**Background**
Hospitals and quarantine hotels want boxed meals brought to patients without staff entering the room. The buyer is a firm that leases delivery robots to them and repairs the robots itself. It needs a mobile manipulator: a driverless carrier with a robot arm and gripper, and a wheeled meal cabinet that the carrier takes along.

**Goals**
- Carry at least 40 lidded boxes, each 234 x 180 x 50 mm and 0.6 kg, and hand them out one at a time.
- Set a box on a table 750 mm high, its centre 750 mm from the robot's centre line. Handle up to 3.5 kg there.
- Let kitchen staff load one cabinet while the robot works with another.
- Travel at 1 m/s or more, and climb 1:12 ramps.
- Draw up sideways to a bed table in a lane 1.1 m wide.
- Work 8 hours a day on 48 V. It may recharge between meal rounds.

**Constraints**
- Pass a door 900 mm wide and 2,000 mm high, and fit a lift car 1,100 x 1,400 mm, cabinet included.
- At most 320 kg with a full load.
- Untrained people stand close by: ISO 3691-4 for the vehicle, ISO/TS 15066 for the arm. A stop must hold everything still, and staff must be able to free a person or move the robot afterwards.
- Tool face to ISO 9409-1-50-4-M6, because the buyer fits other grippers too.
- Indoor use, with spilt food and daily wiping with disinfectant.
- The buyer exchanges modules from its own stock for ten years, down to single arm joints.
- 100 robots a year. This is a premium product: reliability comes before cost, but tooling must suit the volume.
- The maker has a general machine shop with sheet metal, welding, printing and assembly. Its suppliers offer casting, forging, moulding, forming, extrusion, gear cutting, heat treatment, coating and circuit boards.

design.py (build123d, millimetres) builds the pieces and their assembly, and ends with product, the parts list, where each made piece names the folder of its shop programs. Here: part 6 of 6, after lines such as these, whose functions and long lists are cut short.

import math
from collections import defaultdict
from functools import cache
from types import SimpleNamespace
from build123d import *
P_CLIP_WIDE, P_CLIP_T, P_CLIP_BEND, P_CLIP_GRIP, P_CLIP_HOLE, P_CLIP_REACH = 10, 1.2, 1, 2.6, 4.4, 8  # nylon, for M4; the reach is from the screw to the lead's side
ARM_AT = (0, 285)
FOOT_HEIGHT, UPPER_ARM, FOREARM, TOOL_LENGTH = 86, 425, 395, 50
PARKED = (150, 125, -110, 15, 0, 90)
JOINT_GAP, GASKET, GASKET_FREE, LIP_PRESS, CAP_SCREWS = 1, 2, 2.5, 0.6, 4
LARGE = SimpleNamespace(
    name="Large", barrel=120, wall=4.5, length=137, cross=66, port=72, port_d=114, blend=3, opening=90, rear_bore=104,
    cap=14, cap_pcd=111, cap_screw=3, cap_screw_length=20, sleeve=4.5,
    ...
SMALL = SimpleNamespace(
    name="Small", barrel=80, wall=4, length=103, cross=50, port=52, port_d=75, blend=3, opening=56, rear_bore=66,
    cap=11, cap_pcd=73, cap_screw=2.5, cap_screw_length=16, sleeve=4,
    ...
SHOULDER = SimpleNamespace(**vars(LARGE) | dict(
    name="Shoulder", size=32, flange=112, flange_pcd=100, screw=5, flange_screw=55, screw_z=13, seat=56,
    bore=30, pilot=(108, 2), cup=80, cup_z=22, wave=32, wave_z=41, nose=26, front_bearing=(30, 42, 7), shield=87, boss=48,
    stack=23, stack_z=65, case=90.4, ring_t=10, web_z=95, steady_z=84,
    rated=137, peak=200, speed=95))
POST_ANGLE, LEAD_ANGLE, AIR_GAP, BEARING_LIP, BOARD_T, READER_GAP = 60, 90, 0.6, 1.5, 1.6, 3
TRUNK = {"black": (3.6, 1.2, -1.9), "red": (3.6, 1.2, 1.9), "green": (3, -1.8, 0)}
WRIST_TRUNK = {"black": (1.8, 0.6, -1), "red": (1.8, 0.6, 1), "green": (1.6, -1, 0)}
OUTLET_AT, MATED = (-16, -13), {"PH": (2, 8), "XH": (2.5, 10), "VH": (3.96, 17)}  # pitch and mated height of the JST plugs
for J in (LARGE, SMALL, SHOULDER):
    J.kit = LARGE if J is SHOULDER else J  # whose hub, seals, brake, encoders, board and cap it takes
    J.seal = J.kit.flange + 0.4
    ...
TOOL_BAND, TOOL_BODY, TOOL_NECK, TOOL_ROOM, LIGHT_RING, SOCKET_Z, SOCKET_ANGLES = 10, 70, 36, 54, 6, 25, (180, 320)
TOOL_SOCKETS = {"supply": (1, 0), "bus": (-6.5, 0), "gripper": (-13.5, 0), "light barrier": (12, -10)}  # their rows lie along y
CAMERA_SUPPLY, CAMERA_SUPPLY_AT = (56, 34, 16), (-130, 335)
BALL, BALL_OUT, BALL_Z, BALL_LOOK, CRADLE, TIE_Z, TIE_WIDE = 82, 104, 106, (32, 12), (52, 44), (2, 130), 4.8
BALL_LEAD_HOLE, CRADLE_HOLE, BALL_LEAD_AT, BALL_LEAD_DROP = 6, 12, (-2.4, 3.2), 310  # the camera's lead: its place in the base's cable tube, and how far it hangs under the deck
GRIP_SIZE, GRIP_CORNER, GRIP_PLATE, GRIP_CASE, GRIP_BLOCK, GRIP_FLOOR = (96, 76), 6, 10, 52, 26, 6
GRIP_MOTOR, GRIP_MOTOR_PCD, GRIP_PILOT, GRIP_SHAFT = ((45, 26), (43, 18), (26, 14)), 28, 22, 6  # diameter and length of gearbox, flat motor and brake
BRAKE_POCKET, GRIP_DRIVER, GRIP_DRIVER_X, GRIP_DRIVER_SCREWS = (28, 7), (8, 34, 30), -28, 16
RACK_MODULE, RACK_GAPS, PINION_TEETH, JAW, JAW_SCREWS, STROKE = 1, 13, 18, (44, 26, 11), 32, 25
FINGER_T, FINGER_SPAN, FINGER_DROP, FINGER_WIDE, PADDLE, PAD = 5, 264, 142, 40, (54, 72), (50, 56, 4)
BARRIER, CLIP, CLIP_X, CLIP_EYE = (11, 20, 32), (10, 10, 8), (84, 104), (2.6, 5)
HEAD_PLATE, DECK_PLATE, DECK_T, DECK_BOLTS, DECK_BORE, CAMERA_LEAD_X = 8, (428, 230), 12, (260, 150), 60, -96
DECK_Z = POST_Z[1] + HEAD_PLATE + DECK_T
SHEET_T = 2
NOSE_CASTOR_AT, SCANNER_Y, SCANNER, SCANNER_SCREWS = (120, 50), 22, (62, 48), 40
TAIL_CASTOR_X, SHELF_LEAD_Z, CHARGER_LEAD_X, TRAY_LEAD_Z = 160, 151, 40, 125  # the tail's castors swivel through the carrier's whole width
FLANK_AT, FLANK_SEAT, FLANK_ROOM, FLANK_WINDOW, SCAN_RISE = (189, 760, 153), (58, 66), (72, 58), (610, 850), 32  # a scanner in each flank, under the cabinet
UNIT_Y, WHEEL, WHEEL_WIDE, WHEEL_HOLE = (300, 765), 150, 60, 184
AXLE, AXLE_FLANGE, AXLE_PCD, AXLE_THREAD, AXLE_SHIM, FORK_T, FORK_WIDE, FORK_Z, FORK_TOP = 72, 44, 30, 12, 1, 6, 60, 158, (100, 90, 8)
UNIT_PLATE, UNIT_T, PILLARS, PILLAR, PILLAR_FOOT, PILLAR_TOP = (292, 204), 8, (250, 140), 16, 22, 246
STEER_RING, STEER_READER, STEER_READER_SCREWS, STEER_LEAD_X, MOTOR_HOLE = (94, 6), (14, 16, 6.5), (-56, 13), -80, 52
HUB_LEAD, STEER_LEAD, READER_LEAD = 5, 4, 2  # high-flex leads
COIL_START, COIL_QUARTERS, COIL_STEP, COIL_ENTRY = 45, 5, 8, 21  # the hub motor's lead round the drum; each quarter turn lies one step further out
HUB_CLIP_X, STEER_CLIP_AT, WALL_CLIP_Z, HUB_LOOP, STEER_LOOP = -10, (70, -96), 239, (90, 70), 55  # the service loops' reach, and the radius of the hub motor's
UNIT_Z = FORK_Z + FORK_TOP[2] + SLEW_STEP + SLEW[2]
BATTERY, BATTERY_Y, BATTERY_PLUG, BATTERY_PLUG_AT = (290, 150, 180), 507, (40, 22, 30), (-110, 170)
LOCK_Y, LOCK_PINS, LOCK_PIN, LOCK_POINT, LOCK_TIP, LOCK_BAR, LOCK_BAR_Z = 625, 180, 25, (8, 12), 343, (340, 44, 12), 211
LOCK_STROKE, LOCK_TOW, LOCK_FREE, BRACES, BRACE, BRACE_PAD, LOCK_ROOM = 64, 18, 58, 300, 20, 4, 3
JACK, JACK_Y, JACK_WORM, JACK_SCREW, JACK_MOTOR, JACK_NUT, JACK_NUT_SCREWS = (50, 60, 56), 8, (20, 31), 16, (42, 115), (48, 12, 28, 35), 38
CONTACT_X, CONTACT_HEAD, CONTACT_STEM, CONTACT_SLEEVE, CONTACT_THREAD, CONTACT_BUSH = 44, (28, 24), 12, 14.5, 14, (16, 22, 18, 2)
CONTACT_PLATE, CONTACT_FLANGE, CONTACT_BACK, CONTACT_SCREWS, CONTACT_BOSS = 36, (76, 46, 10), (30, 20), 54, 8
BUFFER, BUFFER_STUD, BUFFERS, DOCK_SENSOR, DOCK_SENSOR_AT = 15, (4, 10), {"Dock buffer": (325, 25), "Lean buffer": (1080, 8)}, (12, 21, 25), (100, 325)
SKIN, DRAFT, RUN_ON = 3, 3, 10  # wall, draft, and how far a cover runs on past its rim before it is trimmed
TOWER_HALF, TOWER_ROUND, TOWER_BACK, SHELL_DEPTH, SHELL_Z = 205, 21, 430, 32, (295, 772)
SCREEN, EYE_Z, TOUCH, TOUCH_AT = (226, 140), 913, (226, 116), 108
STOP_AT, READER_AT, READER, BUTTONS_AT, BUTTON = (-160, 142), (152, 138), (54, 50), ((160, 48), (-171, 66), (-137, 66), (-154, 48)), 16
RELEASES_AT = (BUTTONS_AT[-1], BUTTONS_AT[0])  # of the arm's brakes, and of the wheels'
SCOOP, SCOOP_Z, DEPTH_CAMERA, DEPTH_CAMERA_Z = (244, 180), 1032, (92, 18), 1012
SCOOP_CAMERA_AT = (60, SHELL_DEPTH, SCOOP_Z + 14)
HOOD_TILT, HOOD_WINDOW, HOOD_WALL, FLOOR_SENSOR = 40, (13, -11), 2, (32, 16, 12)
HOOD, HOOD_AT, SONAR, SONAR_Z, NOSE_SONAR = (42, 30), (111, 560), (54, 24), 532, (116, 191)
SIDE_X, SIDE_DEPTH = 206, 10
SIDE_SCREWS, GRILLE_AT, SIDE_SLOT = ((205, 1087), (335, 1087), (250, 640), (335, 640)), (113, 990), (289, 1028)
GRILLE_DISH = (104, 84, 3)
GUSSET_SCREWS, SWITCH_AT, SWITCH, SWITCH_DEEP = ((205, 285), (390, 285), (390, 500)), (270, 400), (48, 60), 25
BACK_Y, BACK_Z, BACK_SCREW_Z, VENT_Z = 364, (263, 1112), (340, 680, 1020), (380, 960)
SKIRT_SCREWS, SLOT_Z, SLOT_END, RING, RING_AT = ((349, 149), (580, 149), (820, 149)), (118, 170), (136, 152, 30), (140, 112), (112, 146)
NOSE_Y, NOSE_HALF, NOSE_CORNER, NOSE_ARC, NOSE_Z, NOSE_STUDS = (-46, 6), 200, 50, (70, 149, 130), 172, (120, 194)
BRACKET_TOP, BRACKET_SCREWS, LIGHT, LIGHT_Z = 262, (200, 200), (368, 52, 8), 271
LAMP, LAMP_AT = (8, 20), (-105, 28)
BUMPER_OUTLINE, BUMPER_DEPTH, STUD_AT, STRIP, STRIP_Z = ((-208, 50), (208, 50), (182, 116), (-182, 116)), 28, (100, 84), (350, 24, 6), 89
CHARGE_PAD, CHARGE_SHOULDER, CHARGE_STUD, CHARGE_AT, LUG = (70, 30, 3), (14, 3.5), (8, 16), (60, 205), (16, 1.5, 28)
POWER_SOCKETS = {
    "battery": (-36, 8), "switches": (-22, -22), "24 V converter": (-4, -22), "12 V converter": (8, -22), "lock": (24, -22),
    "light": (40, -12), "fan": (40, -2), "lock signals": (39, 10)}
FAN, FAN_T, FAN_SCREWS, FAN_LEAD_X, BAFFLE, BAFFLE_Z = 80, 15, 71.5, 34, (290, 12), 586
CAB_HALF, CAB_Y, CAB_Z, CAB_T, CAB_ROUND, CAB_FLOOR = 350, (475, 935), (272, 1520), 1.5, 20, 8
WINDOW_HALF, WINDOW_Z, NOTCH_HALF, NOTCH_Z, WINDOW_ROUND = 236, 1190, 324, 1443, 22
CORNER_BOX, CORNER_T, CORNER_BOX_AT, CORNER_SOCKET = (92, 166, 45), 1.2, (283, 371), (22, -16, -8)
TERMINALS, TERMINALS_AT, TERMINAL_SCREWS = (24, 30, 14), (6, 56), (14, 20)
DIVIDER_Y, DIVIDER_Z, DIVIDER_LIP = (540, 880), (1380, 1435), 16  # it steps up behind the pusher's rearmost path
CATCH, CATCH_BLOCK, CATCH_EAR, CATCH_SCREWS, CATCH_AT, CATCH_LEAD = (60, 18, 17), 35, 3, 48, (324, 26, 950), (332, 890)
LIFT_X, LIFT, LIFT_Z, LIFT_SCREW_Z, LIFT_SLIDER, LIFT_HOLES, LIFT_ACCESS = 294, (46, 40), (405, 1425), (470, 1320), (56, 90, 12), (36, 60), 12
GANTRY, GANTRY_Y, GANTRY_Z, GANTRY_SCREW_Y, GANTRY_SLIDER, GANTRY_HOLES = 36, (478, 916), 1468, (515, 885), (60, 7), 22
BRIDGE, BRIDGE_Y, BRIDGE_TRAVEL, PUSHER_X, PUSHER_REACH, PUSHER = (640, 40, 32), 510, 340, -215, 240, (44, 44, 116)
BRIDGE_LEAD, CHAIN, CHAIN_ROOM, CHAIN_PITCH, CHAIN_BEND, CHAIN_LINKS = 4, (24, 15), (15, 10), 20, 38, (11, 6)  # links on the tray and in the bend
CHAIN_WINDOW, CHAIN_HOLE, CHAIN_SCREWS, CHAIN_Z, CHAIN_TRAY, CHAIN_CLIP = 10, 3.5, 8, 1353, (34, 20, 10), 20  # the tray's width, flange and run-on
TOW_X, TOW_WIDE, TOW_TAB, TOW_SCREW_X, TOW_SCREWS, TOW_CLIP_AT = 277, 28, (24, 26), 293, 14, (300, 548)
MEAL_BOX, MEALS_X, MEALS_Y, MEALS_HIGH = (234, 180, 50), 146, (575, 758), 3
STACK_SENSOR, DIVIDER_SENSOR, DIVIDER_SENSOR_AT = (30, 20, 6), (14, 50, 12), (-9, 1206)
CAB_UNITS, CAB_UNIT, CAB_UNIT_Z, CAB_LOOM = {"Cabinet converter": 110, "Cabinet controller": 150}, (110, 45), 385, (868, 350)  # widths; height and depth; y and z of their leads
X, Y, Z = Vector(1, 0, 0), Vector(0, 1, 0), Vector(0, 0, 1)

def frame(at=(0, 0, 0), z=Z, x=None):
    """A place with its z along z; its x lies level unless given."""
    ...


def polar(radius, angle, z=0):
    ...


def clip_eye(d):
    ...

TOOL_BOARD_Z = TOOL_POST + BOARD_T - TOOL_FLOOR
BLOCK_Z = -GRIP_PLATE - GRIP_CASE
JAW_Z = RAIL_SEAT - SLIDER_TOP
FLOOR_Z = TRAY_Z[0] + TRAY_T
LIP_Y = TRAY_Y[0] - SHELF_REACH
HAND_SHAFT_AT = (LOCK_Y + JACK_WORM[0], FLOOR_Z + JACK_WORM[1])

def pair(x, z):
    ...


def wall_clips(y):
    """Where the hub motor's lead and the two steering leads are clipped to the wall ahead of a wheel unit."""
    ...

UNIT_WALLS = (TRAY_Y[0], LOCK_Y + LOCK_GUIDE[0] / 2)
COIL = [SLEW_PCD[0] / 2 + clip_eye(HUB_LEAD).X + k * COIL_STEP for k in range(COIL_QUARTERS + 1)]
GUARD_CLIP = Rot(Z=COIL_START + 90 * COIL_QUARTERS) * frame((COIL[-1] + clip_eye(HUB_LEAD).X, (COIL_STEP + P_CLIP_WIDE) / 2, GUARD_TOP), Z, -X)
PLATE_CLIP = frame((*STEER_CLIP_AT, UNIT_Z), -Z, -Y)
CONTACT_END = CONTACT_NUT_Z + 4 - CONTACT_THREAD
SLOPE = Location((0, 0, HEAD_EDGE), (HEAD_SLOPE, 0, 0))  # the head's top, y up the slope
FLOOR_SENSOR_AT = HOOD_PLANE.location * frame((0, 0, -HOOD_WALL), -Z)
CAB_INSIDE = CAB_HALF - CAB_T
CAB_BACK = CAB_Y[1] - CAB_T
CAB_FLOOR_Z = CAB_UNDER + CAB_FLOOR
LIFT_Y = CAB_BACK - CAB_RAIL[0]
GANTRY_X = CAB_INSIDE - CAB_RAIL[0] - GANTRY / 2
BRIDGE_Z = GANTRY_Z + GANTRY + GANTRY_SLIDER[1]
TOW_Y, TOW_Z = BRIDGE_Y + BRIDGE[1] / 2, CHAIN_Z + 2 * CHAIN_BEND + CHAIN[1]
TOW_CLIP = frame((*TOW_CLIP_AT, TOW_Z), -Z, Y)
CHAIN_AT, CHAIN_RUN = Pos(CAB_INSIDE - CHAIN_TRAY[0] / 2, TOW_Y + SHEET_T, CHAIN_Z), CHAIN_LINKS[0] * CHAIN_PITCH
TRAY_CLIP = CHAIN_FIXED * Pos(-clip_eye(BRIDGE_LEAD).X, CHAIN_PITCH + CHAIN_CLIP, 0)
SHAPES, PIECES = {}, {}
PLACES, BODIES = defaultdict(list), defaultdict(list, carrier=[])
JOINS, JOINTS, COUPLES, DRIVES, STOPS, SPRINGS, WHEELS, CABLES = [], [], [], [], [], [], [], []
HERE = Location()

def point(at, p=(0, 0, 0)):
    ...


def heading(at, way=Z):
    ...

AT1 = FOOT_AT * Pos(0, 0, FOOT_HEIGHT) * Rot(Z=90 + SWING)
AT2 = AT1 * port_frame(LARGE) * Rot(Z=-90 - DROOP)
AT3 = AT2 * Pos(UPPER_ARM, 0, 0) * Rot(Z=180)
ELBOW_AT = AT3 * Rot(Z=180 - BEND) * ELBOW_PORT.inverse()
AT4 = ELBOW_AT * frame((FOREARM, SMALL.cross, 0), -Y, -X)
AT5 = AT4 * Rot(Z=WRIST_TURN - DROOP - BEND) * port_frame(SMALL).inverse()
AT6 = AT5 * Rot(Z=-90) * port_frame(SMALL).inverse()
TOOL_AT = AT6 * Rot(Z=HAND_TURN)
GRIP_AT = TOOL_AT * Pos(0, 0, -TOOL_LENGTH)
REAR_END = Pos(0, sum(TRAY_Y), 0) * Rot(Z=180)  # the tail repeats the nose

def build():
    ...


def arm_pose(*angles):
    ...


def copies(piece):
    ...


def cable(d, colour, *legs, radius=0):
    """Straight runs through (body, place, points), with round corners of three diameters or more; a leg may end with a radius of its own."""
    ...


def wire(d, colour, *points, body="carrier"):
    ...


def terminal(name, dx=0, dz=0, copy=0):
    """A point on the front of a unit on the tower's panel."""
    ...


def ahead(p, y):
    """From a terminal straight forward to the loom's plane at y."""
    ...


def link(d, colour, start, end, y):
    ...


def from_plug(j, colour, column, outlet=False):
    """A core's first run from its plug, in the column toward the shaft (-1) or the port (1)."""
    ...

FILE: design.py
def through_shaft(j, at, body, output_body, colour, outlet=False):
    """From the link before the hub, up the cable tube to the joint's plug."""
    d, x, y = (TRUNK if j.kit is LARGE and not outlet else WRIST_TRUNK)[colour]
    pin, out = from_plug(j, colour, -1, outlet)
    top = out.Z if out.Z > pin.Z else pin.Z + 6.5
    loop = [] if out.Z > pin.Z else [(x, out.Y, top)]
    return [(output_body, at, [(x, y, -j.hub_t - 1)]), (body, at, [(x, y, top), *loop, out, pin])]


def to_port(j, at, body, colour):
    """From the joint's plug, down beside the motor and round it to the middle of the port."""
    d, place = (TRUNK if j.kit is LARGE else WRIST_TRUNK)[colour][0], list(TRUNK).index(colour)
    pin, out = from_plug(j, colour, 1)
    corner = j.run + 1.5 * (colour == "black")  # the lowest core turns down clear of the board's edge
    angle = -math.degrees(math.acos((j.plug_at[0] + j.pins[0] / 2) / corner) + place * d / corner)
    level = j.cross + (place - 1) * d * 0.6
    beside = max(level, j.ring_z + j.ring_t + 8 + place * d)
    rise = [out] if colour == "green" else []
    return [(body, at, [pin, *rise, polar(corner, angle, out.Z), polar(j.run + 3, angle / 2, beside), (j.run, 0, beside)])]


def backward(legs):
    return [(body, at, points[::-1]) for body, at, points in legs[::-1]]


def joint_leads(j, at, body):
    """The motor's three leads and the brake's two, round the board's edge to their plugs."""
    top, edge = j.board_z + BOARD_T + j.lead_rise, j.board / 2 + j.lead + 1
    for (x, y, angle, pitch), colours in ((j.motor_socket, ("blue", "brown", "black")), (j.brake_socket, ("red", "black"))):
        motor = len(colours) == 3
        way, start = (LEAD_ANGLE, j.stack_z + j.stack + j.winding) if motor else (math.degrees(math.atan2(y, x)), j.post_z)
        for k, colour in enumerate(colours):
            share = k - (len(colours) - 1) / 2
            aside, pin = polar(share * j.lead, way - 90), Vector(x, y) + polar(share * pitch, angle)
            rise = [polar(r, way, z) + aside for r, z in ((j.post_pcd / 2, start), (j.post_pcd / 2, j.post_z + 3), (edge, j.board_z - 1), (edge, top))]
            cable(j.lead, colour, (body, at, [*rise, pin + Z * top, pin + Z * (top - 3.2 * j.lead)]))


def lay_arm_cables():
    for j, at, body in ((LARGE, AT1, "shoulder"), (SHOULDER, AT2, "upper arm"), (LARGE, AT3, "upper arm"), (SMALL, AT4, "forearm"), (SMALL, AT5, "first wrist"), (SMALL, AT6, "second wrist")):
        joint_leads(j, at, body)
    for k, (colour, (d, *_)) in enumerate(TRUNK.items()):
        start = terminal("Arm controller", 24 * k - 18, 50)
        cable(d, colour, ("carrier", HERE, ahead(start, ARM_AT[1])), *through_shaft(LARGE, AT1, "shoulder", "carrier", colour))
        cable(d, colour, *to_port(LARGE, AT1, "shoulder", colour), *through_shaft(SHOULDER, AT2, "upper arm", "shoulder", colour))
        cable(d, colour, *to_port(SHOULDER, AT2, "upper arm", colour), *backward(to_port(LARGE, AT3, "upper arm", colour)))
    for colour, (d, x, y) in WRIST_TRUNK.items():
        shaft = lambda j, at, body, output_body: backward(through_shaft(j, at, body, output_body, colour, j is LARGE))
        port = lambda at, body: backward(to_port(SMALL, at, body, colour))
        cable(d, colour, *shaft(LARGE, AT3, "upper arm", "forearm"), ("forearm", ELBOW_AT, [(0, 38, 2 * y), (42, 0, 2 * y)]), *port(AT4, "forearm"))
        cable(d, colour, *shaft(SMALL, AT4, "forearm", "first wrist"), *port(AT5, "first wrist"))
        cable(d, colour, *shaft(SMALL, AT5, "first wrist", "second wrist"), *port(AT6, "second wrist"))
        socket, kind = ("bus", "PH") if colour == "green" else ("supply", "XH")
        plug = Vector(*TOOL_SOCKETS[socket], TOOL_BOARD_Z + MATED[kind][1]) + Y * y
        cable(d, colour, *shaft(SMALL, AT6, "second wrist", "hand"), ("hand", TOOL_AT, [(x, y, -SMALL.hub_t - 5), plug + Z * 3, plug]))
    inner, outer = TOOL_BODY / 2 - 7, TOOL_BODY / 2 + 38
    for angle, socket, poles in zip(SOCKET_ANGLES, ("gripper", "light barrier"), (4, 3)):  # the M12 sockets' pigtails
        for k in range(poles):
            share = k - (poles - 1) / 2
            plug = Vector(*TOOL_SOCKETS[socket], TOOL_BOARD_Z + MATED["PH"][1]) + Y * share * MATED["PH"][0]
            cable(1, "orange", ("hand", TOOL_AT, [plug, plug + Z * 6, *[polar(r, angle, -SOCKET_Z) + Y * share * 1.4 for r in (inner - 3, inner)]]))
    top, lead = TOOL_LENGTH - SOCKET_Z, BLOCK_Z + GRIP_CASE / 3
    cable(5, "black", ("hand", GRIP_AT, [(-outer, 0, top), (-outer - 38, 0, top), (-outer - 38, 0, lead), (GRIP_DRIVER_X - GRIP_DRIVER[0] / 2, 0, lead)]), radius=32)
    for d, stage, y in ((2, 1, 12), (1.4, 2, -6)):  # from the gripper's driver to its motor and brake
        z = BLOCK_Z + sum(length for _, length in GRIP_MOTOR[:stage]) + (12 if stage == 1 else 4)
        cable(d, "black", ("hand", GRIP_AT, [(GRIP_DRIVER_X, y, BLOCK_Z + GRIP_DRIVER[2]), (GRIP_DRIVER_X, y, z), (-math.sqrt(GRIP_MOTOR[stage][0] ** 2 / 4 - y * y), y, z)]))
    over, beside = JAW_Z - JAW[2] + CLIP_EYE[1], FINGER_SPAN / 2 + FINGER_T + 6
    barrier = JAW_Z - JAW[2] - FINGER_DROP + 22 + BARRIER[2] / 2
    cable(2.5, "black", ("hand", GRIP_AT, [polar(outer, SOCKET_ANGLES[1], top), polar(outer + 18, SOCKET_ANGLES[1], top), (62, -30, -45)]),
          ("right jaw", GRIP_AT, [(80, 0, over), (beside, 0, over), (beside, 0, barrier)]), radius=10)
    cable(2.5, "black", ("hand", GRIP_AT, [polar(outer, SOCKET_ANGLES[1], top - 2), polar(outer + 22, SOCKET_ANGLES[1], top - 2), (72, 50, 8), (-70, 58, 5), (-100, -22, -10), (-56, -12, -60)]),
          ("left jaw", GRIP_AT, [(-78, 0, over), (-beside, 0, over), (-beside, 0, barrier)]), radius=10)
    hole, supply = Vector(ARM_AT[0] + CAMERA_LEAD_X, ARM_AT[1], DECK_Z), Vector(*CAMERA_SUPPLY_AT, DECK_Z + 8) - Y * CAMERA_SUPPLY[1] / 2
    # the camera's lead goes through the base with the trunk, and hangs on under it, so that its long straight takes the twist
    edge, top, tube = -LARGE.board / 2 - 4, LARGE.length + 5, Vector(BALL_LEAD_AT)
    low, rise = point(AT1, tube - Z * (AT1.position.Z - DECK_Z + BALL_LEAD_DROP)), hole - Y * 3.2
    cable(3, "white", ("shoulder", AT1, [(BALL / 2 - BALL_OUT, 0, BALL_Z), (edge, 0, BALL_Z), (edge, 0, top), tube + Z * top]),
          ("carrier", HERE, [low, rise - Z * BALL_LEAD_DROP], 30),
          ("carrier", HERE, [rise + Z * 24, hole + (-10, -60, 8), supply + (-24, -92, 50), supply + (-64, -64, 20), supply + (-14, -30, 0), supply - X * 14]))
    wire(3, "black", supply + X * 14, supply + (14, -16, 0), hole + (-20, 0, 24), hole + (0, 0, 24), hole + (0, 0, -270), *ahead(terminal("Router", 0, 40), 270)[::-1])

def lay_power_cables():
    board = lambda name: terminal("Power board", *POWER_SOCKETS[name])
    pole = lambda dx: Vector(BATTERY_PLUG_AT[0] + dx, BATTERY_Y - (BATTERY[1] + BATTERY_PLUG[1]) / 2, FLOOR_Z + BATTERY_PLUG_AT[1])
    for colour, dx, end, y in (("red", -8, terminal("Fuse holder", -6), 335), ("black", 8, terminal("Fuse block", 0, -45), 318)):
        wire(8, colour, pole(dx), pole(dx) + Z * 40, (pole(dx).X, y, pole(dx).Z + 40), *ahead(end, y)[::-1])
    link(8, "red", terminal("Fuse holder", 22), terminal("Contactor", 12, 16), 308)
    link(8, "red", terminal("Contactor", -12, -16), terminal("Contactor", -12, 16, 1), 292)
    link(8, "red", terminal("Contactor", 12, -16, 1), terminal("Fuse block", 4, 45), 308)
    link(3, "red", terminal("Precharge resistor", -18), terminal("Contactor", -18, 20, 1), 324)
    link(3, "red", terminal("Precharge resistor", 18), terminal("Contactor", 6, -20, 1), 318)
    link(5, "red", terminal("Charge relay", -22, -10), terminal("Fuse holder", -22, 6), 340)
    link(5, "black", terminal("Charge relay", 22, 10), terminal("Fuse block", -16, -45), 278)
    link(4, "red", terminal("Fuse holder", 8, -8), board("battery") + X * 2.5, 268)
    link(4, "black", terminal("Fuse block", 9, -45), board("battery") - X * 2.5, 298)
    link(7, "red", terminal("Fuse block", 16, 28), terminal("Arm controller", 90, -50), 250)
    link(4, "red", terminal("Fuse block", 0, -10), terminal("Dock relay", -8, -20), 260)
    for copy, side in enumerate((-1, 1)):
        link(6, "red", terminal("Fuse block", 16 * side, 10), terminal("Wheel driver", 0, -35, copy), 300 + 30 * copy)
        link(4, "red", board(("24 V converter", "12 V converter")[copy]), terminal("Converter", 0, -30, copy), 276 - 10 * copy)
        y, z = SWITCH_AT
        for aside in (Vector(-1.5, 0, -1.5), Vector(1.5, 0, 1.5)):
            wire(2.5, "red", *[Z * aside.Z + (x, y, z) for x in (side * (TOWER_HALF + SKIN - SWITCH_DEEP), side * 140)], *ahead(board("switches") + X * side * MATED["VH"][0] + aside, 244 + 82 * copy)[::-1])
    link(4, "orange", terminal("Converter", 24, 30), terminal("Computer", 42, -20), 300)
    link(4, "orange", terminal("Converter", 24, 30, 1), terminal("Distribution block", 0, -44), 262)
    link(3, "orange", terminal("Distribution block", 0, 44), terminal("Router", 0, -40), 282)
    link(3, "red", terminal("Charge relay", -22, -10, 1), terminal("Fuse holder", -22, -6), 300)
    link(3, "black", terminal("Charge relay", -22, 10, 1), terminal("Fuse block", 16, -45), 288)
    for copy, at in enumerate(RELEASES_AT):  # fed ahead of the contactors and the main switches
        link(2.5, "red", terminal("Fuse holder", 6 + 5 * copy, 8), terminal("Release relay", 0, -30, copy), 196 + 6 * copy)
        wire(3, "red", point(SLOPE, (*at, -24)), point(SLOPE, (*at, -64)), (at[0] * 0.8, 150, 1000), *ahead(terminal("Release relay", 0, 30, copy), 200)[::-1])
        link(3, "red", terminal("Release relay", 0, 12 * copy - 12, 1), terminal("Wheel driver", 0, 35, copy), 238 - 8 * copy)
    link(3, "red", terminal("Release relay"), terminal("Arm controller", -90, 0), 296)
    tail, hole = REAR_END.position.Y - LIP_Y + BUMPER_DEPTH, SHELF_LEAD_Z - 2
    along = lambda x, y, side, lane, end: [(x, 930, hole), (x, y, hole), (side, y, hole), (side, 800, TRAY_LEAD_Z), (side, 462, TRAY_LEAD_Z), (side, 462, 248),  # down the left side
                                           (lane, 446, 248), (lane, 342, 248), *ahead(end, 342)[::-1]]
    for (x, z), colour, k in zip(pair(*CHARGE_AT), ("red", "black"), (-1, 1)):
        lug = Vector(x + k * LUG[2], tail - CHARGE_SHOULDER[1] - 4, z)
        wire(5, colour, lug, lug + X * k * 18, (lug.X + k * 18, 1010, z), *along(3 * k, 855 - 3 * k, -166.5 + 2.6 * k, -88 + 3 * k, terminal("Charge relay", 8 * k + 4, -10)))
        socket = ahead(Vector(4 * k, tail - 20, z), 1010)  # the hand charger's
        wire(3, colour, *socket, *along(2 * k - CHARGER_LEAD_X, 863 - 1.5 * k, -175.5 + 1.6 * k, -76 + 2 * k, terminal("Charge relay", 8 * k + 4, -10, 1)))
    for colour, k in (("orange", -1), ("black", 1)):
        strip = Vector(k, NOSE_Y[1] + SHEET_T + LIGHT[2] + 2, LIGHT_Z + 8)
        wire(2, colour, *ahead(strip + X * 100, 160), *ahead(board("light") + X * k, 220)[::-1])
        wire(2, colour, (LAMP_AT[0] + k, LAMP_AT[1], SLOT_Z[1] + LAMP[1]), *ahead(strip + X * LAMP_AT[0], LAMP_AT[1])[::-1])
        x = FAN_LEAD_X + k
        wire(2, colour, (x, TOWER_BACK - SHEET_T - FAN_T / 2, VENT_Z[1] - FAN / 2), (x, 412, 286), (x, 366, 286), *ahead(board("fan") + X * k, 356)[::-1])


def hub_lead(name, at, clip, feed):
    """A service loop from the wall to the guard takes the suspension's travel, and a flat coil from there to the drum takes the steering."""
    (reach, bend), slot, fork, sprung = HUB_LOOP, FORK_Z + FORK_TOP[2] / 2, f"{name} fork", f"{name} unit"
    eye, held, way = point(clip, clip_eye(HUB_LEAD)), point(GUARD_CLIP, clip_eye(HUB_LEAD)), heading(GUARD_CLIP, Y)
    coil = [(sprung if k > 1 else fork, at * Rot(Z=COIL_START + 90 * k), [(COIL[k], COIL[k + 1], held.Z)], COIL[k] + COIL_STEP / 2) for k in range(COIL_QUARTERS)]
    cable(HUB_LEAD, "black", ("carrier", HERE, [*feed, (feed[-1].X, eye.Y, eye.Z), eye]), ("carrier", HERE, [(-reach, eye.Y, eye.Z)], bend),
          (sprung, at, [held - way * (reach + held.X) / way.X, held], bend), *coil[::-1],
          (fork, at * Rot(Z=COIL_START) * Pos(0, 0, held.Z), [(COIL[0], 0, 0), (COIL[0], -COIL_ENTRY, 0), (COIL_ENTRY, -COIL_ENTRY, 0), (0, 0, 0)]),
          (fork, at, [(0, 0, slot), (62, 0, slot), (62, 0, WHEEL / 2), (AXLE / 2, 0, WHEEL / 2)]))


def steering_lead(d, colour, side, name, at, clip, feed, end):
    """One of the two leads that hang side by side in a loop, from the wall to the underside of the unit's plate."""
    both, sprung = STEER_LEAD + READER_LEAD, f"{name} unit"
    eye, held = (point(place, clip_eye(both)) + Y * side * (both - d) / 2 for place in (clip, at * PLATE_CLIP))
    bend = (eye - held).length / 2
    cable(d, colour, ("carrier", HERE, [*feed, (feed[-1].X, eye.Y, eye.Z), eye]), ("carrier", HERE, [eye + X * STEER_LOOP], bend),
          (sprung, HERE, [held + X * STEER_LOOP], bend), (sprung, HERE, [held, held - X * 2 * P_CLIP_WIDE]), (sprung, at, end))


def lay_carrier_cables():
    board, over, hole = lambda name: terminal("Power board", *POWER_SOCKETS[name]), 250, SHELF_LEAD_Z
    computer = lambda k, plane: ahead(terminal("Computer", -78 + 12 * (k % 12), 24 - 16 * (k // 12)), plane)[::-1]
    relay = lambda k, plane=0: ahead(terminal("Safety relay", 18 * (k % 2) - 9, 11 * (k // 2) - 44), plane or 290 - 6 * k)[::-1]
    stopped = [terminal("Contactor", -12, 20), terminal("Contactor", 12, 20, 1), *[terminal("Wheel driver", -24, 35, copy) for copy in (0, 1)], terminal("Dock relay", 8, 20), board("lock signals")]
    for k, end in [*enumerate(stopped), (17, terminal("Arm controller", -102, -50))]:
        wire(3, "yellow", *ahead(end, relay(k)[0].Y), *relay(k))
    wire(3, "orange", *ahead(terminal("Converter", -24, 30), 284), *relay(15, 284))
    wire(3, "green", *ahead(terminal("Computer", -90, -50), 250), *relay(16, 250))
    wire(3, "yellow", point(SLOPE, (*STOP_AT, -42)), point(SLOPE, (*STOP_AT, -70)), (-130, 178, 900), *relay(14, 178))
    wire(3, "yellow", *ahead(Vector(DOCK_SENSOR_AT[0], TOWER_BACK - DOCK_SENSOR[2], DOCK_SENSOR_AT[1]), 232), *relay(7, 232))
    for copy in (0, 1):
        link(3, "green", terminal("Computer", 120 * copy - 66, -50), terminal("Charge relay", 18 * copy - 18, 8, copy), 226)
    link(3, "green", terminal("Computer", -6, 45), terminal("Arm controller", -42, -50), 296)
    link(3, "green", terminal("Computer", 78, 10), terminal("Router", 0, 0), 294)
    for copy, (name, y) in enumerate(zip(("front", "rear"), UNIT_Y)):
        link(3, "green", terminal("Computer", 24 * copy - 18, -45), terminal("Wheel driver", 24, 35, copy), 290)
        out = lambda dx, plane: ahead(terminal("Wheel driver", dx, 0, copy), plane)
        lanes = ((-36, 340, 14), (-12, 346, 20), (12, 334, 26)) if copy else ((36, 238, 14), (12, 190, 26), (-12, 188, 20))  # the rear ones run over the battery and the lock
        hub, motor, reader = ([*out(dx, plane), Vector(x, plane, over)] for dx, plane, x in lanes)
        at, clips, top = Pos(0, y, 0), wall_clips(UNIT_WALLS[copy]), UNIT_Z + UNIT_T + 4.5
        hub_lead(name, at, clips[0], hub)
        steering_lead(STEER_LEAD, "black", 1, name, at, clips[1], motor, [(50, -78, 178), (98, -42, 130), (110, -18, 130)])
        steering_lead(READER_LEAD, "grey", -1, name, at, clips[1], reader,
                      [(STEER_LEAD_X, -80, 178), (STEER_LEAD_X, 0, 172), (STEER_LEAD_X, 0, top), (-STEER_RING[0] / 2 - 0.5 - STEER_READER[0], 0, top)])
    behind = lambda start, x, z: [*start, (x, start[-1].Y, over), (x, 595, over), (x, 595, z)]  # over the battery, and down behind it
    for d, colour, start, lane, x in ((4, "black", ahead(board("lock"), 345), 96, 118), (3, "grey", computer(20, 222)[::-1], 102, 132)):  # the lock's motor, and its encoder
        wire(d, colour, *behind(start, lane, 150), *ahead(Vector(x, HAND_SHAFT_AT[0] - JACK_MOTOR[0] / 2, HAND_SHAFT_AT[1]), 595)[::-1])
    for d, colour, start, dx, dy in ((4, "red", ahead(terminal("Dock relay", 8, -20), 322), -2.5, 0), (3, "green", computer(21, 216)[::-1], 1.5, -2), (3, "yellow", relay(9, 210)[::-1], 1.5, 2)):
        lane = CONTACT_X + 3 * dx + 2 * dy
        cable(d, colour, ("carrier", HERE, [*behind(start, lane, 116), (lane, LOCK_Y + dy, 116)]), ("contact", HERE, [(CONTACT_X + dx, LOCK_Y + dy, CONTACT_END)]))
    for d, colour, x, end in ((4, "black", 2.5, computer(0, 180)), (3, "yellow", -2.5, relay(6, 184))):  # the scanners' data, and their stop
        wire(d, colour, (x, SCANNER_Y + 20, hole), (x, end[0].Y, hole), *end)
    along = lambda x, y, z, lane, end: [(x, y, z), (x, 452, z), (x, 452, over), (lane, 440, over), (lane, end[0].Y, over), *end]  # down a side of the tray
    for k, (colour, end) in enumerate((("black", computer(22, 204)), ("yellow", relay(8, 198)))):
        x, y, side, z = 3.2 * k - 1.6, 859 - 6 * k, 168 - 4 * k, hole + 3.5
        wire(3, colour, point(REAR_END, (-x, SCANNER_Y + 20, z)), (x, y, z), (side, y, z), *along(side, 800, TRAY_LEAD_Z, 78 - 4 * k, end))
    for n, side in enumerate((-1, 1)):  # the flank scanners'
        for k, (colour, end) in enumerate((("black", computer(9 + n, 208 + 4 * n)), ("yellow", relay(12 + n)))):
            start = Vector(side * (FLANK_AT[0] - 24), FLANK_AT[1] - 19, FLANK_AT[2] + 5 + 4 * k)
            wire(3, colour, *ahead(start, 712), *along(side * (155 + 4 * k), 680, TRAY_LEAD_Z, side * (64 + 4 * k), end))
    strip = (0, LIP_Y - BUMPER_DEPTH, STUD_AT[1])
    wire(3, "yellow", strip, (0, 130, STUD_AT[1]), (-40, 172, STUD_AT[1]), (-40, 172, 300), *relay(10, 172))
    wire(3, "yellow", point(REAR_END, strip), (0, 894, STUD_AT[1]), *along(173, 880, STUD_AT[1], 84, relay(11, 166)))
    supply = lambda k: ahead(terminal("Distribution block", 0, 11 * k - 30), 158 - 4 * k)[::-1]
    for k, (x, z) in enumerate(pair(*NOSE_SONAR)):  # grey leads carry data, orange ones 12 V
        for d, colour, dx, end in ((3, "grey", 1.5, computer(1 + k, 150)), (2, "orange", -1.5, supply(k))):
            wire(d, colour, (x + dx, NOSE_Y[0] + SKIN + 12, z), (x + dx, 110, z), (x + dx, 110, 420), *end)
    floors = [point(frame((x, SKIN, z), -Y) * FLOOR_SENSOR_AT, (0, 0, FLOOR_SENSOR[2])) for x, z in pair(*HOOD_AT)]
    fronts = [(0, SKIN + 12, SONAR_Z), (0, SKIN + 14, EYE_Z), *floors, (0, SKIN + 22, DEPTH_CAMERA_Z), Vector(SCOOP_CAMERA_AT) + Y * 12]
    for k, (x, y, z) in enumerate(fronts):
        wire(3, "grey", (x, y, z), (x, y + 16, z), (x, y + 30, z - 30), *computer(3 + k, 120 + 6 * k))
    tops = [((0, TOUCH_AT), SKIN + 12), (READER_AT, SKIN + 10), *[(at, 24) for at in BUTTONS_AT if at not in RELEASES_AT]]
    for k, (at, deep) in enumerate(tops):  # the two buttons choose the joint whose brake is released
        end = ahead(terminal("Arm controller", 12 * k - 102, -12), 200 + 6 * k)[::-1] if at in BUTTONS_AT else computer(12 + k, 200 + 6 * k)
        wire(3, "grey", point(SLOPE, (*at, -deep)), point(SLOPE, (*at, -deep - 40)), (at[0] * 0.6, 150, 940), *end)
    for k, ((_, y, z), ((x, up), deep)) in enumerate(zip(fronts[:2], tops[:2])):  # sonar and eye display, touchscreen and card reader
        wire(2, "orange", (-6, y, z), (-6, y + 16, z), *supply(2 + k))
        wire(2, "orange", point(SLOPE, (x - 8, up, -deep)), point(SLOPE, (x - 8, up, -deep - 40)), *supply(4 + k))
    for k, side in enumerate((-1, 1)):
        y, z = GRILLE_AT
        for colour, dz in (("red", Z), ("black", -Z)):
            wire(2, colour, *[dz + p for p in ((side * (SIDE_X + 2 - GRILLE_DISH[2]), y, z - 27), (side * 140, y, z - 27), *computer(18 + k, 236 + 6 * k))])


def lay_cabinet_cables():
    (y, z), motor, corner, run, face = CAB_LOOM, LIFT_Z[1] - 40, LIFT_Y - 28, CAB_INSIDE - 8, CAB_BACK - CAB_UNIT[1]
    lead = lambda d, colour, *points: wire(d, colour, *points, body="cabinet")
    controller = lambda dx, dz=0, plane=y: ahead(Vector(MEALS_X + dx, face, z + dz), plane)
    converter = lambda dx, dz=0, plane=y: ahead(Vector(dx - MEALS_X, face, z + dz), plane)
    for d, colour, k in ((4, "red", -1), (3, "green", 0), (3, "yellow", 1)):  # supply, bus, and enable with door
        plate = Vector(CONTACT_X + 6 * k, LOCK_Y, CAB_FLOOR_Z + GASKET + CONTACT_FLANGE[2] + CONTACT_BACK[1])
        lead(d, colour, plate, (plate.X, LOCK_Y, z + 20), *controller(8 * k - 56, 20, y - 20)[::-1])
    lead(4, "red", *controller(-68, 3, y + 3), *converter(45, 3, y + 3)[::-1])
    lead(3, "orange", *converter(35, -3, y + 3), *controller(-60, -3, y + 3)[::-1])
    lead(5, "black", *controller(68), (run, y, z), (run, corner, z + 60), (run, corner, motor), (LIFT_X + 28.5, corner, motor))
    lead(5, "black", *controller(-52, 3, y - 2.5), (-run, y - 2.5, z + 3), (-run, corner, z + 60), (-run, corner, motor), (-LIFT_X - 28.5, corner, motor))
    lead(4, "black", *controller(-44, -3, y - 2.5), (-run + 30, y - 2.5, z - 3), (-run, 790, z - 3), (-run, 790, GANTRY_Z - 22), (-GANTRY_X - GANTRY / 2, 790, GANTRY_Z - 22))
    socket = Vector(CORNER_BOX_AT[0] + CORNER_SOCKET[1], CAB_Y[0] - CORNER_BOX[2] + 20, CORNER_BOX_AT[1] + CORNER_SOCKET[2])
    block = Vector(CORNER_BOX_AT[0] + TERMINALS_AT[0], CAB_Y[0] - CORNER_BOX[2] + CORNER_T + TERMINALS[2], CORNER_BOX_AT[1] + TERMINALS_AT[1])
    lead(3, "orange", *converter(0, socket.Z - z, 520), (socket.X + 12, 520, socket.Z), (socket.X + 12, CAB_Y[0] - 9, socket.Z), *ahead(block + X * 6, CAB_Y[0] - 9)[::-1])
    lead(3, "orange", *ahead(block - X * 6, CAB_Y[0] - 14), *ahead(socket, CAB_Y[0] - 14)[::-1])
    lead(3, "grey", (CATCH_LEAD[0], CAB_Y[1] + 18, CATCH_AT[2] - CATCH_BLOCK / 2), *ahead(Vector(CATCH_LEAD[0], CAB_Y[1] + 18, CATCH_LEAD[1]), corner + 15),
         (CATCH_LEAD[0], corner + 15, z + 30), *controller(68, 30)[::-1])
    for side in (-1, 1):
        start = Vector(side * (MEALS_X + STACK_SENSOR[0] / 2), CAB_Y[0] + CAB_T + STACK_SENSOR[2] / 2, WINDOW_Z - 5)
        lead(2.5, "grey", start, start + X * side * 50, (start.X + side * 50, start.Y, z - 8), *controller(6 * side, -8, 530)[::-1])
    start = Vector(DIVIDER_SENSOR_AT[0], DIVIDER_Y[0] - 3, DIVIDER_SENSOR_AT[1] - DIVIDER_SENSOR[1] / 2)
    lead(2.5, "grey", start, (start.X, start.Y, z - 4), *controller(0, -4, start.Y)[::-1])
    fixed, towed = (point(clip, clip_eye(BRIDGE_LEAD)) for clip in (TRAY_CLIP, TOW_CLIP))  # the bridge's lead is clipped at both ends of its drag chain
    inside, reach, rise = CHAIN_AT * Pos(0, 0, CHAIN[1] / 2), 2 * P_CLIP_WIDE, TOW_X - 7
    cable(BRIDGE_LEAD, "black", ("cabinet", HERE, [*controller(50, 0, 760), (run, 760, z), (run, 760, CHAIN_Z - 120), fixed + (0, reach, -40), fixed + Y * reach, fixed - Y * 7]),
          ("cabinet", inside, [(0, CHAIN_RUN + CHAIN_PITCH, 0)]), ("cabinet", inside, [(0, -CHAIN_BEND, 0), (0, -CHAIN_BEND, 2 * CHAIN_BEND)], CHAIN_BEND),
          ("bridge", HERE, [(fixed.X, towed.Y, TOW_Z - CHAIN[1] / 2), towed + X * 7, (rise, towed.Y, towed.Z), (rise, towed.Y, BRIDGE_Z)]))


def lay_cables():
    lay_arm_cables()
    lay_power_cables()
    lay_carrier_cables()
    lay_cabinet_cables()


def depth(link):
    """How many joints lie between the carrier and this one."""
    return 0 if link["on"] == "carrier" else 1 + depth(next(j for j in JOINTS if j["moves"] == link["on"]))


if __name__ == "__main__":
    order = build()
    lay_cables()
    assembly = Compound(children=[
        *copies("Large housing"),  # Large housing
        *copies("Large motor case"),  # Large motor case
        *copies("Large motor shaft"),  # Large motor shaft
        *copies("Large cable tube"),  # Large cable tube
        *copies("Large stator"),  # Large stator
        *copies("Large rotor"),  # Large rotor
        *copies("Large output hub"),  # Large output hub
        *copies("Large driver board"),  # Large driver board
        *copies("Large gasket"),  # Large gasket
        *copies("Large cap"),  # Large cap
        *copies("Large reducer"),  # Large reducer
        *copies("Large reducer output"),  # Large reducer output
        *copies("Large wave generator"),  # Large wave generator
        *copies("Large bearing inner ring"),  # Large bearing inner ring
        *copies("Large bearing outer ring"),  # Large bearing outer ring
        *copies("Large tube bearing inner ring"),  # Large tube bearing inner ring
        *copies("Large tube bearing outer ring"),  # Large tube bearing outer ring
        *copies("Large brake"),  # Large brake
        *copies("Large brake disc"),  # Large brake disc
        *copies("Large motor encoder ring"),  # Large motor encoder ring
        *copies("Large output encoder ring"),  # Large output encoder ring
        *copies("Large encoder reader"),  # Large encoder reader
        *copies("Large joint plug"),  # Large joint plug
        *copies("Large lip seal"),  # Large lip seal
        *copies("Large tube liner"),  # Large tube liner
        *copies("Large gasket sleeve"),  # Large gasket sleeve
        *copies("Small housing"),  # Small housing
        *copies("Small motor case"),  # Small motor case
        *copies("Small motor shaft"),  # Small motor shaft
        *copies("Small cable tube"),  # Small cable tube
        *copies("Small stator"),  # Small stator
        *copies("Small rotor"),  # Small rotor
        *copies("Small output hub"),  # Small output hub
        *copies("Small driver board"),  # Small driver board
        *copies("Small gasket"),  # Small gasket
        *copies("Small cap"),  # Small cap
        *copies("Small reducer"),  # Small reducer
        *copies("Small reducer output"),  # Small reducer output
        *copies("Small wave generator"),  # Small wave generator
        *copies("Small bearing inner ring"),  # Small bearing inner ring
        *copies("Small bearing outer ring"),  # Small bearing outer ring
        *copies("Small tube bearing inner ring"),  # Small tube bearing inner ring
        *copies("Small tube bearing outer ring"),  # Small tube bearing outer ring
        *copies("Small brake"),  # Small brake
        *copies("Small brake disc"),  # Small brake disc
        *copies("Small motor encoder ring"),  # Small motor encoder ring
        *copies("Small output encoder ring"),  # Small output encoder ring
        *copies("Small encoder reader"),  # Small encoder reader
        *copies("Small joint plug"),  # Small joint plug
        *copies("Small lip seal"),  # Small lip seal
        *copies("Small tube liner"),  # Small tube liner
        *copies("Small gasket sleeve"),  # Small gasket sleeve
        *copies("Shoulder housing"),  # Shoulder housing
        *copies("Shoulder motor case"),  # Shoulder motor case
        *copies("Shoulder motor shaft"),  # Shoulder motor shaft
        *copies("Shoulder cable tube"),  # Shoulder cable tube
        *copies("Shoulder stator"),  # Shoulder stator
        *copies("Shoulder rotor"),  # Shoulder rotor
        *copies("Shoulder motor shield"),  # Shoulder motor shield
        *copies("Shoulder reducer"),  # Shoulder reducer
        *copies("Shoulder reducer output"),  # Shoulder reducer output
        *copies("Shoulder wave generator"),  # Shoulder wave generator
        *copies("Shoulder bearing inner ring"),  # Shoulder bearing inner ring
        *copies("Shoulder bearing outer ring"),  # Shoulder bearing outer ring
        *copies("Base housing"),  # Base housing
        *copies("Arm foot"),  # Arm foot
        *copies("Upper arm collar"),  # Upper arm collar
        *copies("Upper arm tube"),  # Upper arm tube
        *copies("Elbow"),  # Elbow
        *copies("Forearm plug"),  # Forearm plug
        *copies("Forearm tube"),  # Forearm tube
        *copies("Tool flange"),  # Tool flange
        *copies("Tool board"),  # Tool board
        *copies("Light ring"),  # Light ring
        *copies("Camera cradle"),  # Camera cradle
        *copies("Ring lamp"),  # Ring lamp
        *copies("Board spacer"),  # Board spacer
        *copies("Tool connector"),  # Tool connector
        *copies("Ball camera"),  # Ball camera
        *copies("Ball camera lens"),  # Ball camera lens
        *copies("Black cable tie"),  # Black cable tie
        *copies("White cable tie"),  # White cable tie
        *copies("Camera supply"),  # Camera supply
        *copies("Flange dowel"),  # Flange dowel
        *copies("Foot dowel"),  # Foot dowel
        *copies("Upper arm dowel"),  # Upper arm dowel
        *copies("Forearm dowel"),  # Forearm dowel
        *copies("Gripper plate"),  # Gripper plate
        *copies("Gripper case"),  # Gripper case
        *copies("Gripper block"),  # Gripper block
        *copies("Gripper pinion"),  # Gripper pinion
        *copies("Gripper jaw"),  # Gripper jaw
        *copies("Finger"),  # Finger
        *copies("Finger pad"),  # Finger pad
        *copies("Gripper motor"),  # Gripper motor
        *copies("Gripper motor shaft"),  # Gripper motor shaft
        *copies("Gripper driver"),  # Gripper driver
        *copies("Gripper rail"),  # Gripper rail
        *copies("Gripper slider"),  # Gripper slider
        *copies("Light barrier"),  # Light barrier
        *copies("Cable clip"),  # Cable clip
        *copies("Chassis tray"),  # Chassis tray
        *copies("Castor shelf"),  # Castor shelf
        *copies("Front post"),  # Front post
        *copies("Rear post"),  # Rear post
        *copies("Side rail"),  # Side rail
        *copies("Frame head"),  # Frame head
        *copies("Console ledge"),  # Console ledge
        *copies("Fork leg"),  # Fork leg
        *copies("Fork top"),  # Fork top
        *copies("Unit plate"),  # Unit plate
        *copies("Nose bracket"),  # Nose bracket
        *copies("Battery strap"),  # Battery strap
        *copies("Battery stop"),  # Battery stop
        *copies("Tail shelf"),  # Tail shelf
        *copies("Scanner seat"),  # Scanner seat
        *copies("Deck plate"),  # Deck plate
        *copies("Front carrier"),  # Front carrier
        *copies("Electronics panel"),  # Electronics panel
        *copies("Power board"),  # Power board
        *copies("Fork spacer"),  # Fork spacer
        *copies("Axle shim"),  # Axle shim
        *copies("Lead shield"),  # Lead shield
        *copies("Air baffle"),  # Air baffle
        *copies("Gear guard"),  # Gear guard
        *copies("Lead drum"),  # Lead drum
        *copies("Washer M4"),  # Washer M4
        *copies("Gear hub"),  # Gear hub
        *copies("Steering gear"),  # Steering gear
        *copies("Steering pinion"),  # Steering pinion
        *copies("Spring pillar"),  # Spring pillar
        *copies("Guide bush"),  # Guide bush
        *copies("Wheel spring"),  # Wheel spring
        *copies("Spring cap"),  # Spring cap
        *copies("Lock bar"),  # Lock bar
        *copies("Lock guide"),  # Lock guide
        *copies("Lock pin"),  # Lock pin
        *copies("Contact spring"),  # Contact spring
        *copies("Brace post"),  # Brace post
        *copies("Front shell"),  # Front shell
        *copies("Sensor hood"),  # Sensor hood
        *copies("Head"),  # Head
        *copies("Console"),  # Console
        *copies("Camera scoop"),  # Camera scoop
        *copies("Deck rim"),  # Deck rim
        *copies("Deck rim strip"),  # Deck rim strip
        *copies("Right side panel"),  # Right side panel
        *copies("Right side rib"),  # Right side rib
        *copies("Right skirt"),  # Right skirt
        *copies("Right nose wing"),  # Right nose wing
        *copies("Left side panel"),  # Left side panel
        *copies("Left side rib"),  # Left side rib
        *copies("Left skirt"),  # Left skirt
        *copies("Left nose wing"),  # Left nose wing
        *copies("Gusset"),  # Gusset
        *copies("Back cover"),  # Back cover
        *copies("Ring trim"),  # Ring trim
        *copies("Nose"),  # Nose
        *copies("Light band"),  # Light band
        *copies("Bumper"),  # Bumper
        *copies("Tail cover"),  # Tail cover
        *copies("Deck cover"),  # Deck cover
        *copies("Carrier castor plate"),  # Carrier castor plate
        *copies("Carrier castor fork"),  # Carrier castor fork
        *copies("Carrier castor wheel"),  # Carrier castor wheel
        *copies("Hub motor stator"),  # Hub motor stator
        *copies("Hub motor wheel"),  # Hub motor wheel
        *copies("Slewing inner ring"),  # Slewing inner ring
        *copies("Slewing outer ring"),  # Slewing outer ring
        *copies("Steering motor"),  # Steering motor
        *copies("Steering motor shaft"),  # Steering motor shaft
        *copies("Steering encoder ring"),  # Steering encoder ring
        *copies("Steering encoder reader"),  # Steering encoder reader
        *copies("Lock actuator"),  # Lock actuator
        *copies("Lock actuator nut"),  # Lock actuator nut
        *copies("Lock bush"),  # Lock bush
        *copies("Contact bush"),  # Contact bush
        *copies("Brace pad"),  # Brace pad
        *copies("Dock buffer"),  # Dock buffer
        *copies("Lean buffer"),  # Lean buffer
        *copies("Dock sensor"),  # Dock sensor
        *copies("Battery pad"),  # Battery pad
        *copies("Battery"),  # Battery
        *copies("Arm controller"),  # Arm controller
        *copies("Computer"),  # Computer
        *copies("Router"),  # Router
        *copies("Converter"),  # Converter
        *copies("Safety relay"),  # Safety relay
        *copies("Wheel driver"),  # Wheel driver
        *copies("Contactor"),  # Contactor
        *copies("Fuse holder"),  # Fuse holder
        *copies("Precharge resistor"),  # Precharge resistor
        *copies("Dock relay"),  # Dock relay
        *copies("Fuse block"),  # Fuse block
        *copies("Release relay"),  # Release relay
        *copies("Distribution block"),  # Distribution block
        *copies("Charge relay"),  # Charge relay
        *copies("Fan"),  # Fan
        *copies("Eye display"),  # Eye display
        *copies("Touchscreen"),  # Touchscreen
        *copies("Card reader"),  # Card reader
        *copies("Depth camera"),  # Depth camera
        *copies("Scoop camera"),  # Scoop camera
        *copies("Floor sensor"),  # Floor sensor
        *copies("Sonar"),  # Sonar
        *copies("Scanner"),  # Scanner
        *copies("Stop button"),  # Stop button
        *copies("Stop button collar"),  # Stop button collar
        *copies("Push button"),  # Push button
        *copies("Brake release button"),  # Brake release button
        *copies("Main switch"),  # Main switch
        *copies("Speaker"),  # Speaker
        *copies("Light strip"),  # Light strip
        *copies("Contact strip"),  # Contact strip
        *copies("Charging contact"),  # Charging contact
        *copies("Charging lug"),  # Charging lug
        *copies("Washer M8"),  # Washer M8
        *copies("Charging socket"),  # Charging socket
        *copies("Status lamp"),  # Status lamp
        *copies("Nut M8"),  # Nut M8
        *copies("Dock contact block"),  # Dock contact block
        *copies("Nose bonding collar"),  # Nose bonding collar
        *copies("Bumper bonding collar"),  # Bumper bonding collar
        *copies("Cabinet shell"),  # Cabinet shell
        *copies("Cabinet floor"),  # Cabinet floor
        *copies("Cabinet back"),  # Cabinet back
        *copies("Divider"),  # Divider
        *copies("Top rail"),  # Top rail
        *copies("Back rail"),  # Back rail
        *copies("Lift post"),  # Lift post
        *copies("Corner box"),  # Corner box
        *copies("Door"),  # Door
        *copies("Door strike"),  # Door strike
        *copies("Catch bracket"),  # Catch bracket
        *copies("Inner stack guide"),  # Inner stack guide
        *copies("Outer stack guide"),  # Outer stack guide
        *copies("Door fin"),  # Door fin
        *copies("Front stack guide"),  # Front stack guide
        *copies("Dock striker"),  # Dock striker
        *copies("Drip hood"),  # Drip hood
        *copies("Pin socket"),  # Pin socket
        *copies("Left corner box"),  # Left corner box
        *copies("Chain tray"),  # Chain tray
        *copies("Chain bracket"),  # Chain bracket
        *copies("Cabinet leg"),  # Cabinet leg
        *copies("Leg plate"),  # Leg plate
        *copies("Leg gusset"),  # Leg gusset
        *copies("Contact gasket"),  # Contact gasket
        *copies("Top cap"),  # Top cap
        *copies("Platform"),  # Platform
        *copies("Left platform"),  # Left platform
        *copies("Pusher"),  # Pusher
        *copies("Washer M6"),  # Washer M6
        *copies("Dock guide"),  # Dock guide
        *copies("Cabinet castor plate"),  # Cabinet castor plate
        *copies("Cabinet castor fork"),  # Cabinet castor fork
        *copies("Cabinet castor wheel"),  # Cabinet castor wheel
        *copies("Corner socket"),  # Corner socket
        *copies("Corner plug"),  # Corner plug
        *copies("Hinge pin half"),  # Hinge pin half
        *copies("Hinge socket half"),  # Hinge socket half
        *copies("Door catch"),  # Door catch
        *copies("Door pull"),  # Door pull
        *copies("Terminal block"),  # Terminal block
        *copies("Stack sensor"),  # Stack sensor
        *copies("Divider sensor"),  # Divider sensor
        *copies("Drain plug"),  # Drain plug
        *copies("Dock contact plate"),  # Dock contact plate
        *copies("Cabinet controller"),  # Cabinet controller
        *copies("Cabinet converter"),  # Cabinet converter
        *copies("Lift module"),  # Lift module
        *copies("Lift carriage"),  # Lift carriage
        *copies("Gantry drive module"),  # Gantry drive module
        *copies("Gantry drive carriage"),  # Gantry drive carriage
        *copies("Gantry guide module"),  # Gantry guide module
        *copies("Gantry guide carriage"),  # Gantry guide carriage
        *copies("Bridge module"),  # Bridge module
        *copies("Bridge carriage"),  # Bridge carriage
        *copies("Drag chain"),  # Drag chain
        *copies("Drag chain end"),  # Drag chain end
        *copies("Meal box"),  # Meal box
        *copies("Rivet nut M4"),  # Rivet nut M4
        *copies("Clinch nut M6"),  # Clinch nut M6
        *copies("Grommet 16x6"),  # Grommet 16x6
        *copies("Cap screw M6x10"),  # Cap screw M6x10
        *copies("Cap screw M4x12"),  # Cap screw M4x12
        *copies("Cap screw M4x10"),  # Cap screw M4x10
        *copies("Clinch nut M4"),  # Clinch nut M4
        *copies("Grommet 12x2"),  # Grommet 12x2
        *copies("Button screw M4x10"),  # Button screw M4x10
        *copies("Button screw M4x12"),  # Button screw M4x12
        *copies("Panel nut M22"),  # Panel nut M22
        *copies("Cap screw M5x16"),  # Cap screw M5x16
        *copies("Cap screw M3x12"),  # Cap screw M3x12
        *copies("Grommet 8x8"),  # Grommet 8x8
        *copies("Button screw M3x8"),  # Button screw M3x8
        *copies("Set screw M4x5"),  # Set screw M4x5
        *copies("Cap screw M5x20"),  # Cap screw M5x20
        *copies("Button screw M4x8"),  # Button screw M4x8
        *copies("Button screw M6x16"),  # Button screw M6x16
        *copies("Grommet 10x6"),  # Grommet 10x6
        *copies("Cap screw M5x35"),  # Cap screw M5x35
        *copies("Standoff M4x25"),  # Standoff M4x25
        *copies("Button screw M8x16"),  # Button screw M8x16
        *copies("Cap screw M8x16"),  # Cap screw M8x16
        *copies("Grommet 6x4.5"),  # Grommet 6x4.5
        *copies("Lead clip 4"),  # Lead clip 4
        *copies("Lead clip 5"),  # Lead clip 5

        *copies("Lead clip 6"),  # Lead clip 6
        *copies("Button screw M6x12"),  # Button screw M6x12
        *copies("Cap screw M6x16"),  # Cap screw M6x16
        *copies("Panel nut M12"),  # Panel nut M12
        *copies("Cap screw M8x25"),  # Cap screw M8x25
        *copies("Clinch nut M3"),  # Clinch nut M3
        *copies("Standoff M3x10"),  # Standoff M3x10
        *copies("Cap screw M3x6"),  # Cap screw M3x6
        *copies("Panel nut M16"),  # Panel nut M16
        *copies("Countersunk screw M8x20"),  # Countersunk screw M8x20
        *copies("Grommet 12x12"),  # Grommet 12x12
        *copies("Standoff M4x38"),  # Standoff M4x38
        *copies("Standoff M4x33"),  # Standoff M4x33
        *copies("Cap screw M8x20"),  # Cap screw M8x20
        *copies("Cap screw M3x20"),  # Cap screw M3x20
        *copies("Cap screw M4x20"),  # Cap screw M4x20
        *copies("Cap screw M4x16"),  # Cap screw M4x16
        *copies("Standoff M3x12"),  # Standoff M3x12
        *copies("Countersunk screw M4x14"),  # Countersunk screw M4x14
        *copies("Cap screw M5x55"),  # Cap screw M5x55
        *copies("Countersunk screw M4x12"),  # Countersunk screw M4x12
        *copies("Countersunk screw M3x10"),  # Countersunk screw M3x10
        *copies("Cap screw M3x16"),  # Cap screw M3x16
        *copies("Button screw M3x6"),  # Button screw M3x6
        *copies("Cap screw M2.5x16"),  # Cap screw M2.5x16
        *copies("Grommet 7x11"),  # Grommet 7x11
        *copies("Button screw M4x16"),  # Button screw M4x16
        *copies("Cap screw M6x12"),  # Cap screw M6x12
        *copies("Set screw M3x3"),  # Set screw M3x3
        *copies("Cap screw M3x10"),  # Cap screw M3x10
        *copies("Cap screw M3x8"),  # Cap screw M3x8
        *copies("Cap screw M4x25"),  # Cap screw M4x25
        *copies("Rivet nut M5"),  # Rivet nut M5
        *copies("Grommet 20x2"),  # Grommet 20x2
        *copies("Grommet 8x1.5"),  # Grommet 8x1.5
        *copies("Cap screw M6x30"),  # Cap screw M6x30
        *copies("Countersunk screw M4x16"),  # Countersunk screw M4x16
        *copies("Button screw M5x16"),  # Button screw M5x16
        *copies("Cap screw M5x12"),  # Cap screw M5x12
        *copies("Cap screw M5x45"),  # Cap screw M5x45
        *copies("Countersunk screw M4x10"),  # Countersunk screw M4x10
        *copies("Button screw M4x10 with thread lock"),  # Button screw M4x10 with thread lock
    ])

    product = {
        "name": "Meal delivery mobile manipulator",
        "yearly": 100,
        "pieces": PIECES,  # the cut edges of sheet and tube that are too large to tumble are broken by hand, 0.2 to 0.3, before bending and coating
        "bodies": dict(BODIES),
        "joins": JOINS,  # every screw in the arm, the gripper, the wheel units and the lock goes in with thread locker
        "joints": sorted(JOINTS, key=depth),
        "stops": STOPS,
        "couples": COUPLES,
        "springs": SPRINGS,
        "followers": [{"joint": "contact", "between": ["Dock contact block-1", "Dock contact plate-1"], "toward": 1}],
        "drives": DRIVES,
        "tools": [{"on": "Tool flange-1", "at": GRIP_AT.position, "payload_kg": 3.5}],  # with the gripper's 1.5 kg, the arm's rated 5 kg
        "rolls": {"along": [0, -1, 0], "wheels": WHEELS},
        # Rails
        #   48 V battery: 30 Ah pack with its own 100 A fuse; 8 mm leads from its shrouded plug to the twin fuse holder and the fuse block's minus bar
        #   48 V charging: tail contacts 30 A (5 mm leads) and hand charger's socket 10 A (3 mm), each through a reverse-blocking charge relay of its own,
        #     so that neither is live from the other; the charger closes its relay, so that a flat pack is charged too
        #   48 V drives, 80 A fuse: both contactors in series, the precharge resistor across the second, then the fuse block (8 mm leads)
        #     arm 25 A (7 mm lead), which its controller holds to 23 A; each wheel driver 30 A (6 mm); cabinet 10 A (4 mm), through the dock relay and the dock contacts
        #   48 V controls, 15 A fuse: the power board (4 mm leads, the black one from the minus bar), its 10 A fuse, both main switches in series, both converters; beside it, both release relays, 3 A each
        #   24 V, 6 A: first converter; computer, safety relay and, through the relay's yellow leads, the four scanners and the dock sensor
        #   12 V, 12 A: second converter and the distribution block; router, both displays, card reader and the three sonars, each on an orange lead
        #   24 V, 2 A: the power board's own converter; lock, light band, status lamp and fan.  24 V, 2 A: the tool board's converter
        #   24 V, 6 A: the cabinet's converter; service socket 5 A, and the cabinet controller's logic with door switch, stack sensors and divider sensor
        # Loads and inputs
        #   Arm trunk, in and out of each joint's plug: 3.3 mm2 cores (23 A) to the elbow, 0.8 mm2 from its board's 8 A fuse on to the tool board; the green bus has plugs of its own
        #   Base, shoulder, elbow: motor 9.2 A (20 A peak in the phases, at low speed), 8 W brake and both encoders on the joint's large driver board; the shoulder is limited to 200 N m
        #   Wrists 1 to 3: motor 3.4 A (6 A peak in the phases; 2.3 A from the trunk at most), 4 W brake and both encoders on the joint's small driver board
        #   Gripper motor 1.5 A with its brake: the gripper driver, on the bus. It and the light barrier: the tool board, through the flange's two M12 sockets
        #   Hub motors 8 A (25 A peak) with brake and encoder, 5 mm lead; steering motors 1.3 A, 4 mm lead; absolute steering encoders, 2 mm lead: the wheel drivers, on the computer's bus
        #     They hold the sideways speed to 0.3 m/s: alone, the carrier rights itself with 99 to 122 N m, and bears a dead stop sideways from 0.5 m/s
        #   Lock actuator 1.6 A with its limit switches: the power board's bridge, 4 mm lead, on the safety relay's 24 V signals; its position: the computer, 3 mm lead; fan, light band and lamp: the power board, 2 mm leads
        #   Lifts 2 A each with brake, bridge and pusher 1 A each: the cabinet controller, on the computer's bus. The dock contacts stay made in tow, so bridge and pusher are held
        #   Door switch: an input of its own on the safety relay, through the dock contacts; with the cabinet there, an open door stops lifts, feed and wheels, but drops no contactor
        #   Scanners' data, sonars, floor sensors, cameras, displays, card reader, speakers, the charge relays' reports: the computer's ports; shoulder camera: the router
        #   Four scanners, whose fields close round the robot: the safety relay, yellow leads. A person in the way stops the wheels on a ramp of 0.08 g; one within reach stops
        #     lifts and feed, and slows the arm, which limits its force. The shoulder stands in the cabinet's window, so the window has no guard of its own
        #   Stop button and both contact strips: the safety relay; it takes the torque off arm, wheels and cabinet, drops both contactors and the lock's signals,
        #     watches the contactors' mirror contacts, and every brake closes. The wheels' brakes give 0.15 g, half of what rocks the cabinet
        #   Brake release buttons, held down after a stop or with the main switch off: the release relays, red leads. The right one puts both hub brakes on the battery;
        #     the left one feeds the arm controller, which opens the brake of the joint chosen with the two buttons beside it (its own inputs, grey leads), and damps it with shorted windings.
        #     The robot shuts down with 3 Ah left for them. The lock is wound down with a key, 40 turns from tow
        #   Dock sensor: the safety relay. With the cabinet there it closes the dock relay from tow height up, and lets the arm unfold only with the lock raised against the cabinet
        # Leads that move
        #   Hub motors: clipped to the carrier, the gear guard and the lead drum; a service loop takes the suspension, and a flat coil round the drum the steering, so nothing twists
        #   Steering motors and encoders: a service loop between a clip on the carrier and one under the unit plate
        #   Pusher motor: a drag chain from its tray on the right wall to the bridge. Shoulder camera: a torsion lead through the base's cable tube, laid untwisted at mid-range
        "cables": CABLES,  # a lead of several cores is drawn as one, without its ties
        "order": order,
        "show": [
            {"move": {**arm_pose(0, 105, -45, 60), "bridge": BRIDGE_TRAVEL, "pusher": 120, "pinion": 48}, "seconds": 1},
            {"move": arm_pose(-113.5, 115.8, -51.4, 64.4, 0, -81.5), "seconds": 1},
            {"move": {**arm_pose(-113.5, 120.2, -66.6, 53.6, 0, -81.5), "right lift": 390, "left lift": 200}, "seconds": 0.8},
            {"move": arm_pose(-113.5, 122.5, -78.3, 44.2, 0, -81.5), "seconds": 0.3},
            {"move": arm_pose(-113.5, 123.3, -87.5, 35.8, 0, -81.5), "seconds": 0.3},
            {"move": {"pinion": 70}, "seconds": 0.3},
            {"move": arm_pose(-113.5, 120.2, -66.6, 53.6, 0, -81.5), "seconds": 0.4},
            {"move": {**arm_pose(-113.5, 115.8, -51.4, 64.4, 0, -81.5), "right lift": 0, "left lift": 0}, "seconds": 0.6},
            {"move": arm_pose(0, 105, -45, 60), "seconds": 1},
            {"move": {**arm_pose(), "bridge": 0, "pusher": 0}, "seconds": 1},
            {"move": {"pinion": 0}, "seconds": 0.3},
            {"move": {**arm_pose(0, 75, -65, 10), "front steering": 90, "rear steering": 90}, "seconds": 0.7},
            {"move": {**arm_pose(*PARKED), "front steering": 0, "rear steering": 0, "pinion": 150}, "seconds": 0.8},
            {"move": {"lock": -LOCK_TOW}, "seconds": 0.2},
            {"move": {"roll": 600}, "seconds": 1.2},
            {"move": {"lock": -LOCK_FREE}, "seconds": 0.4}],
        "spec": {"grams": 255000, "volts": 48, "run_hours": 8},
    }
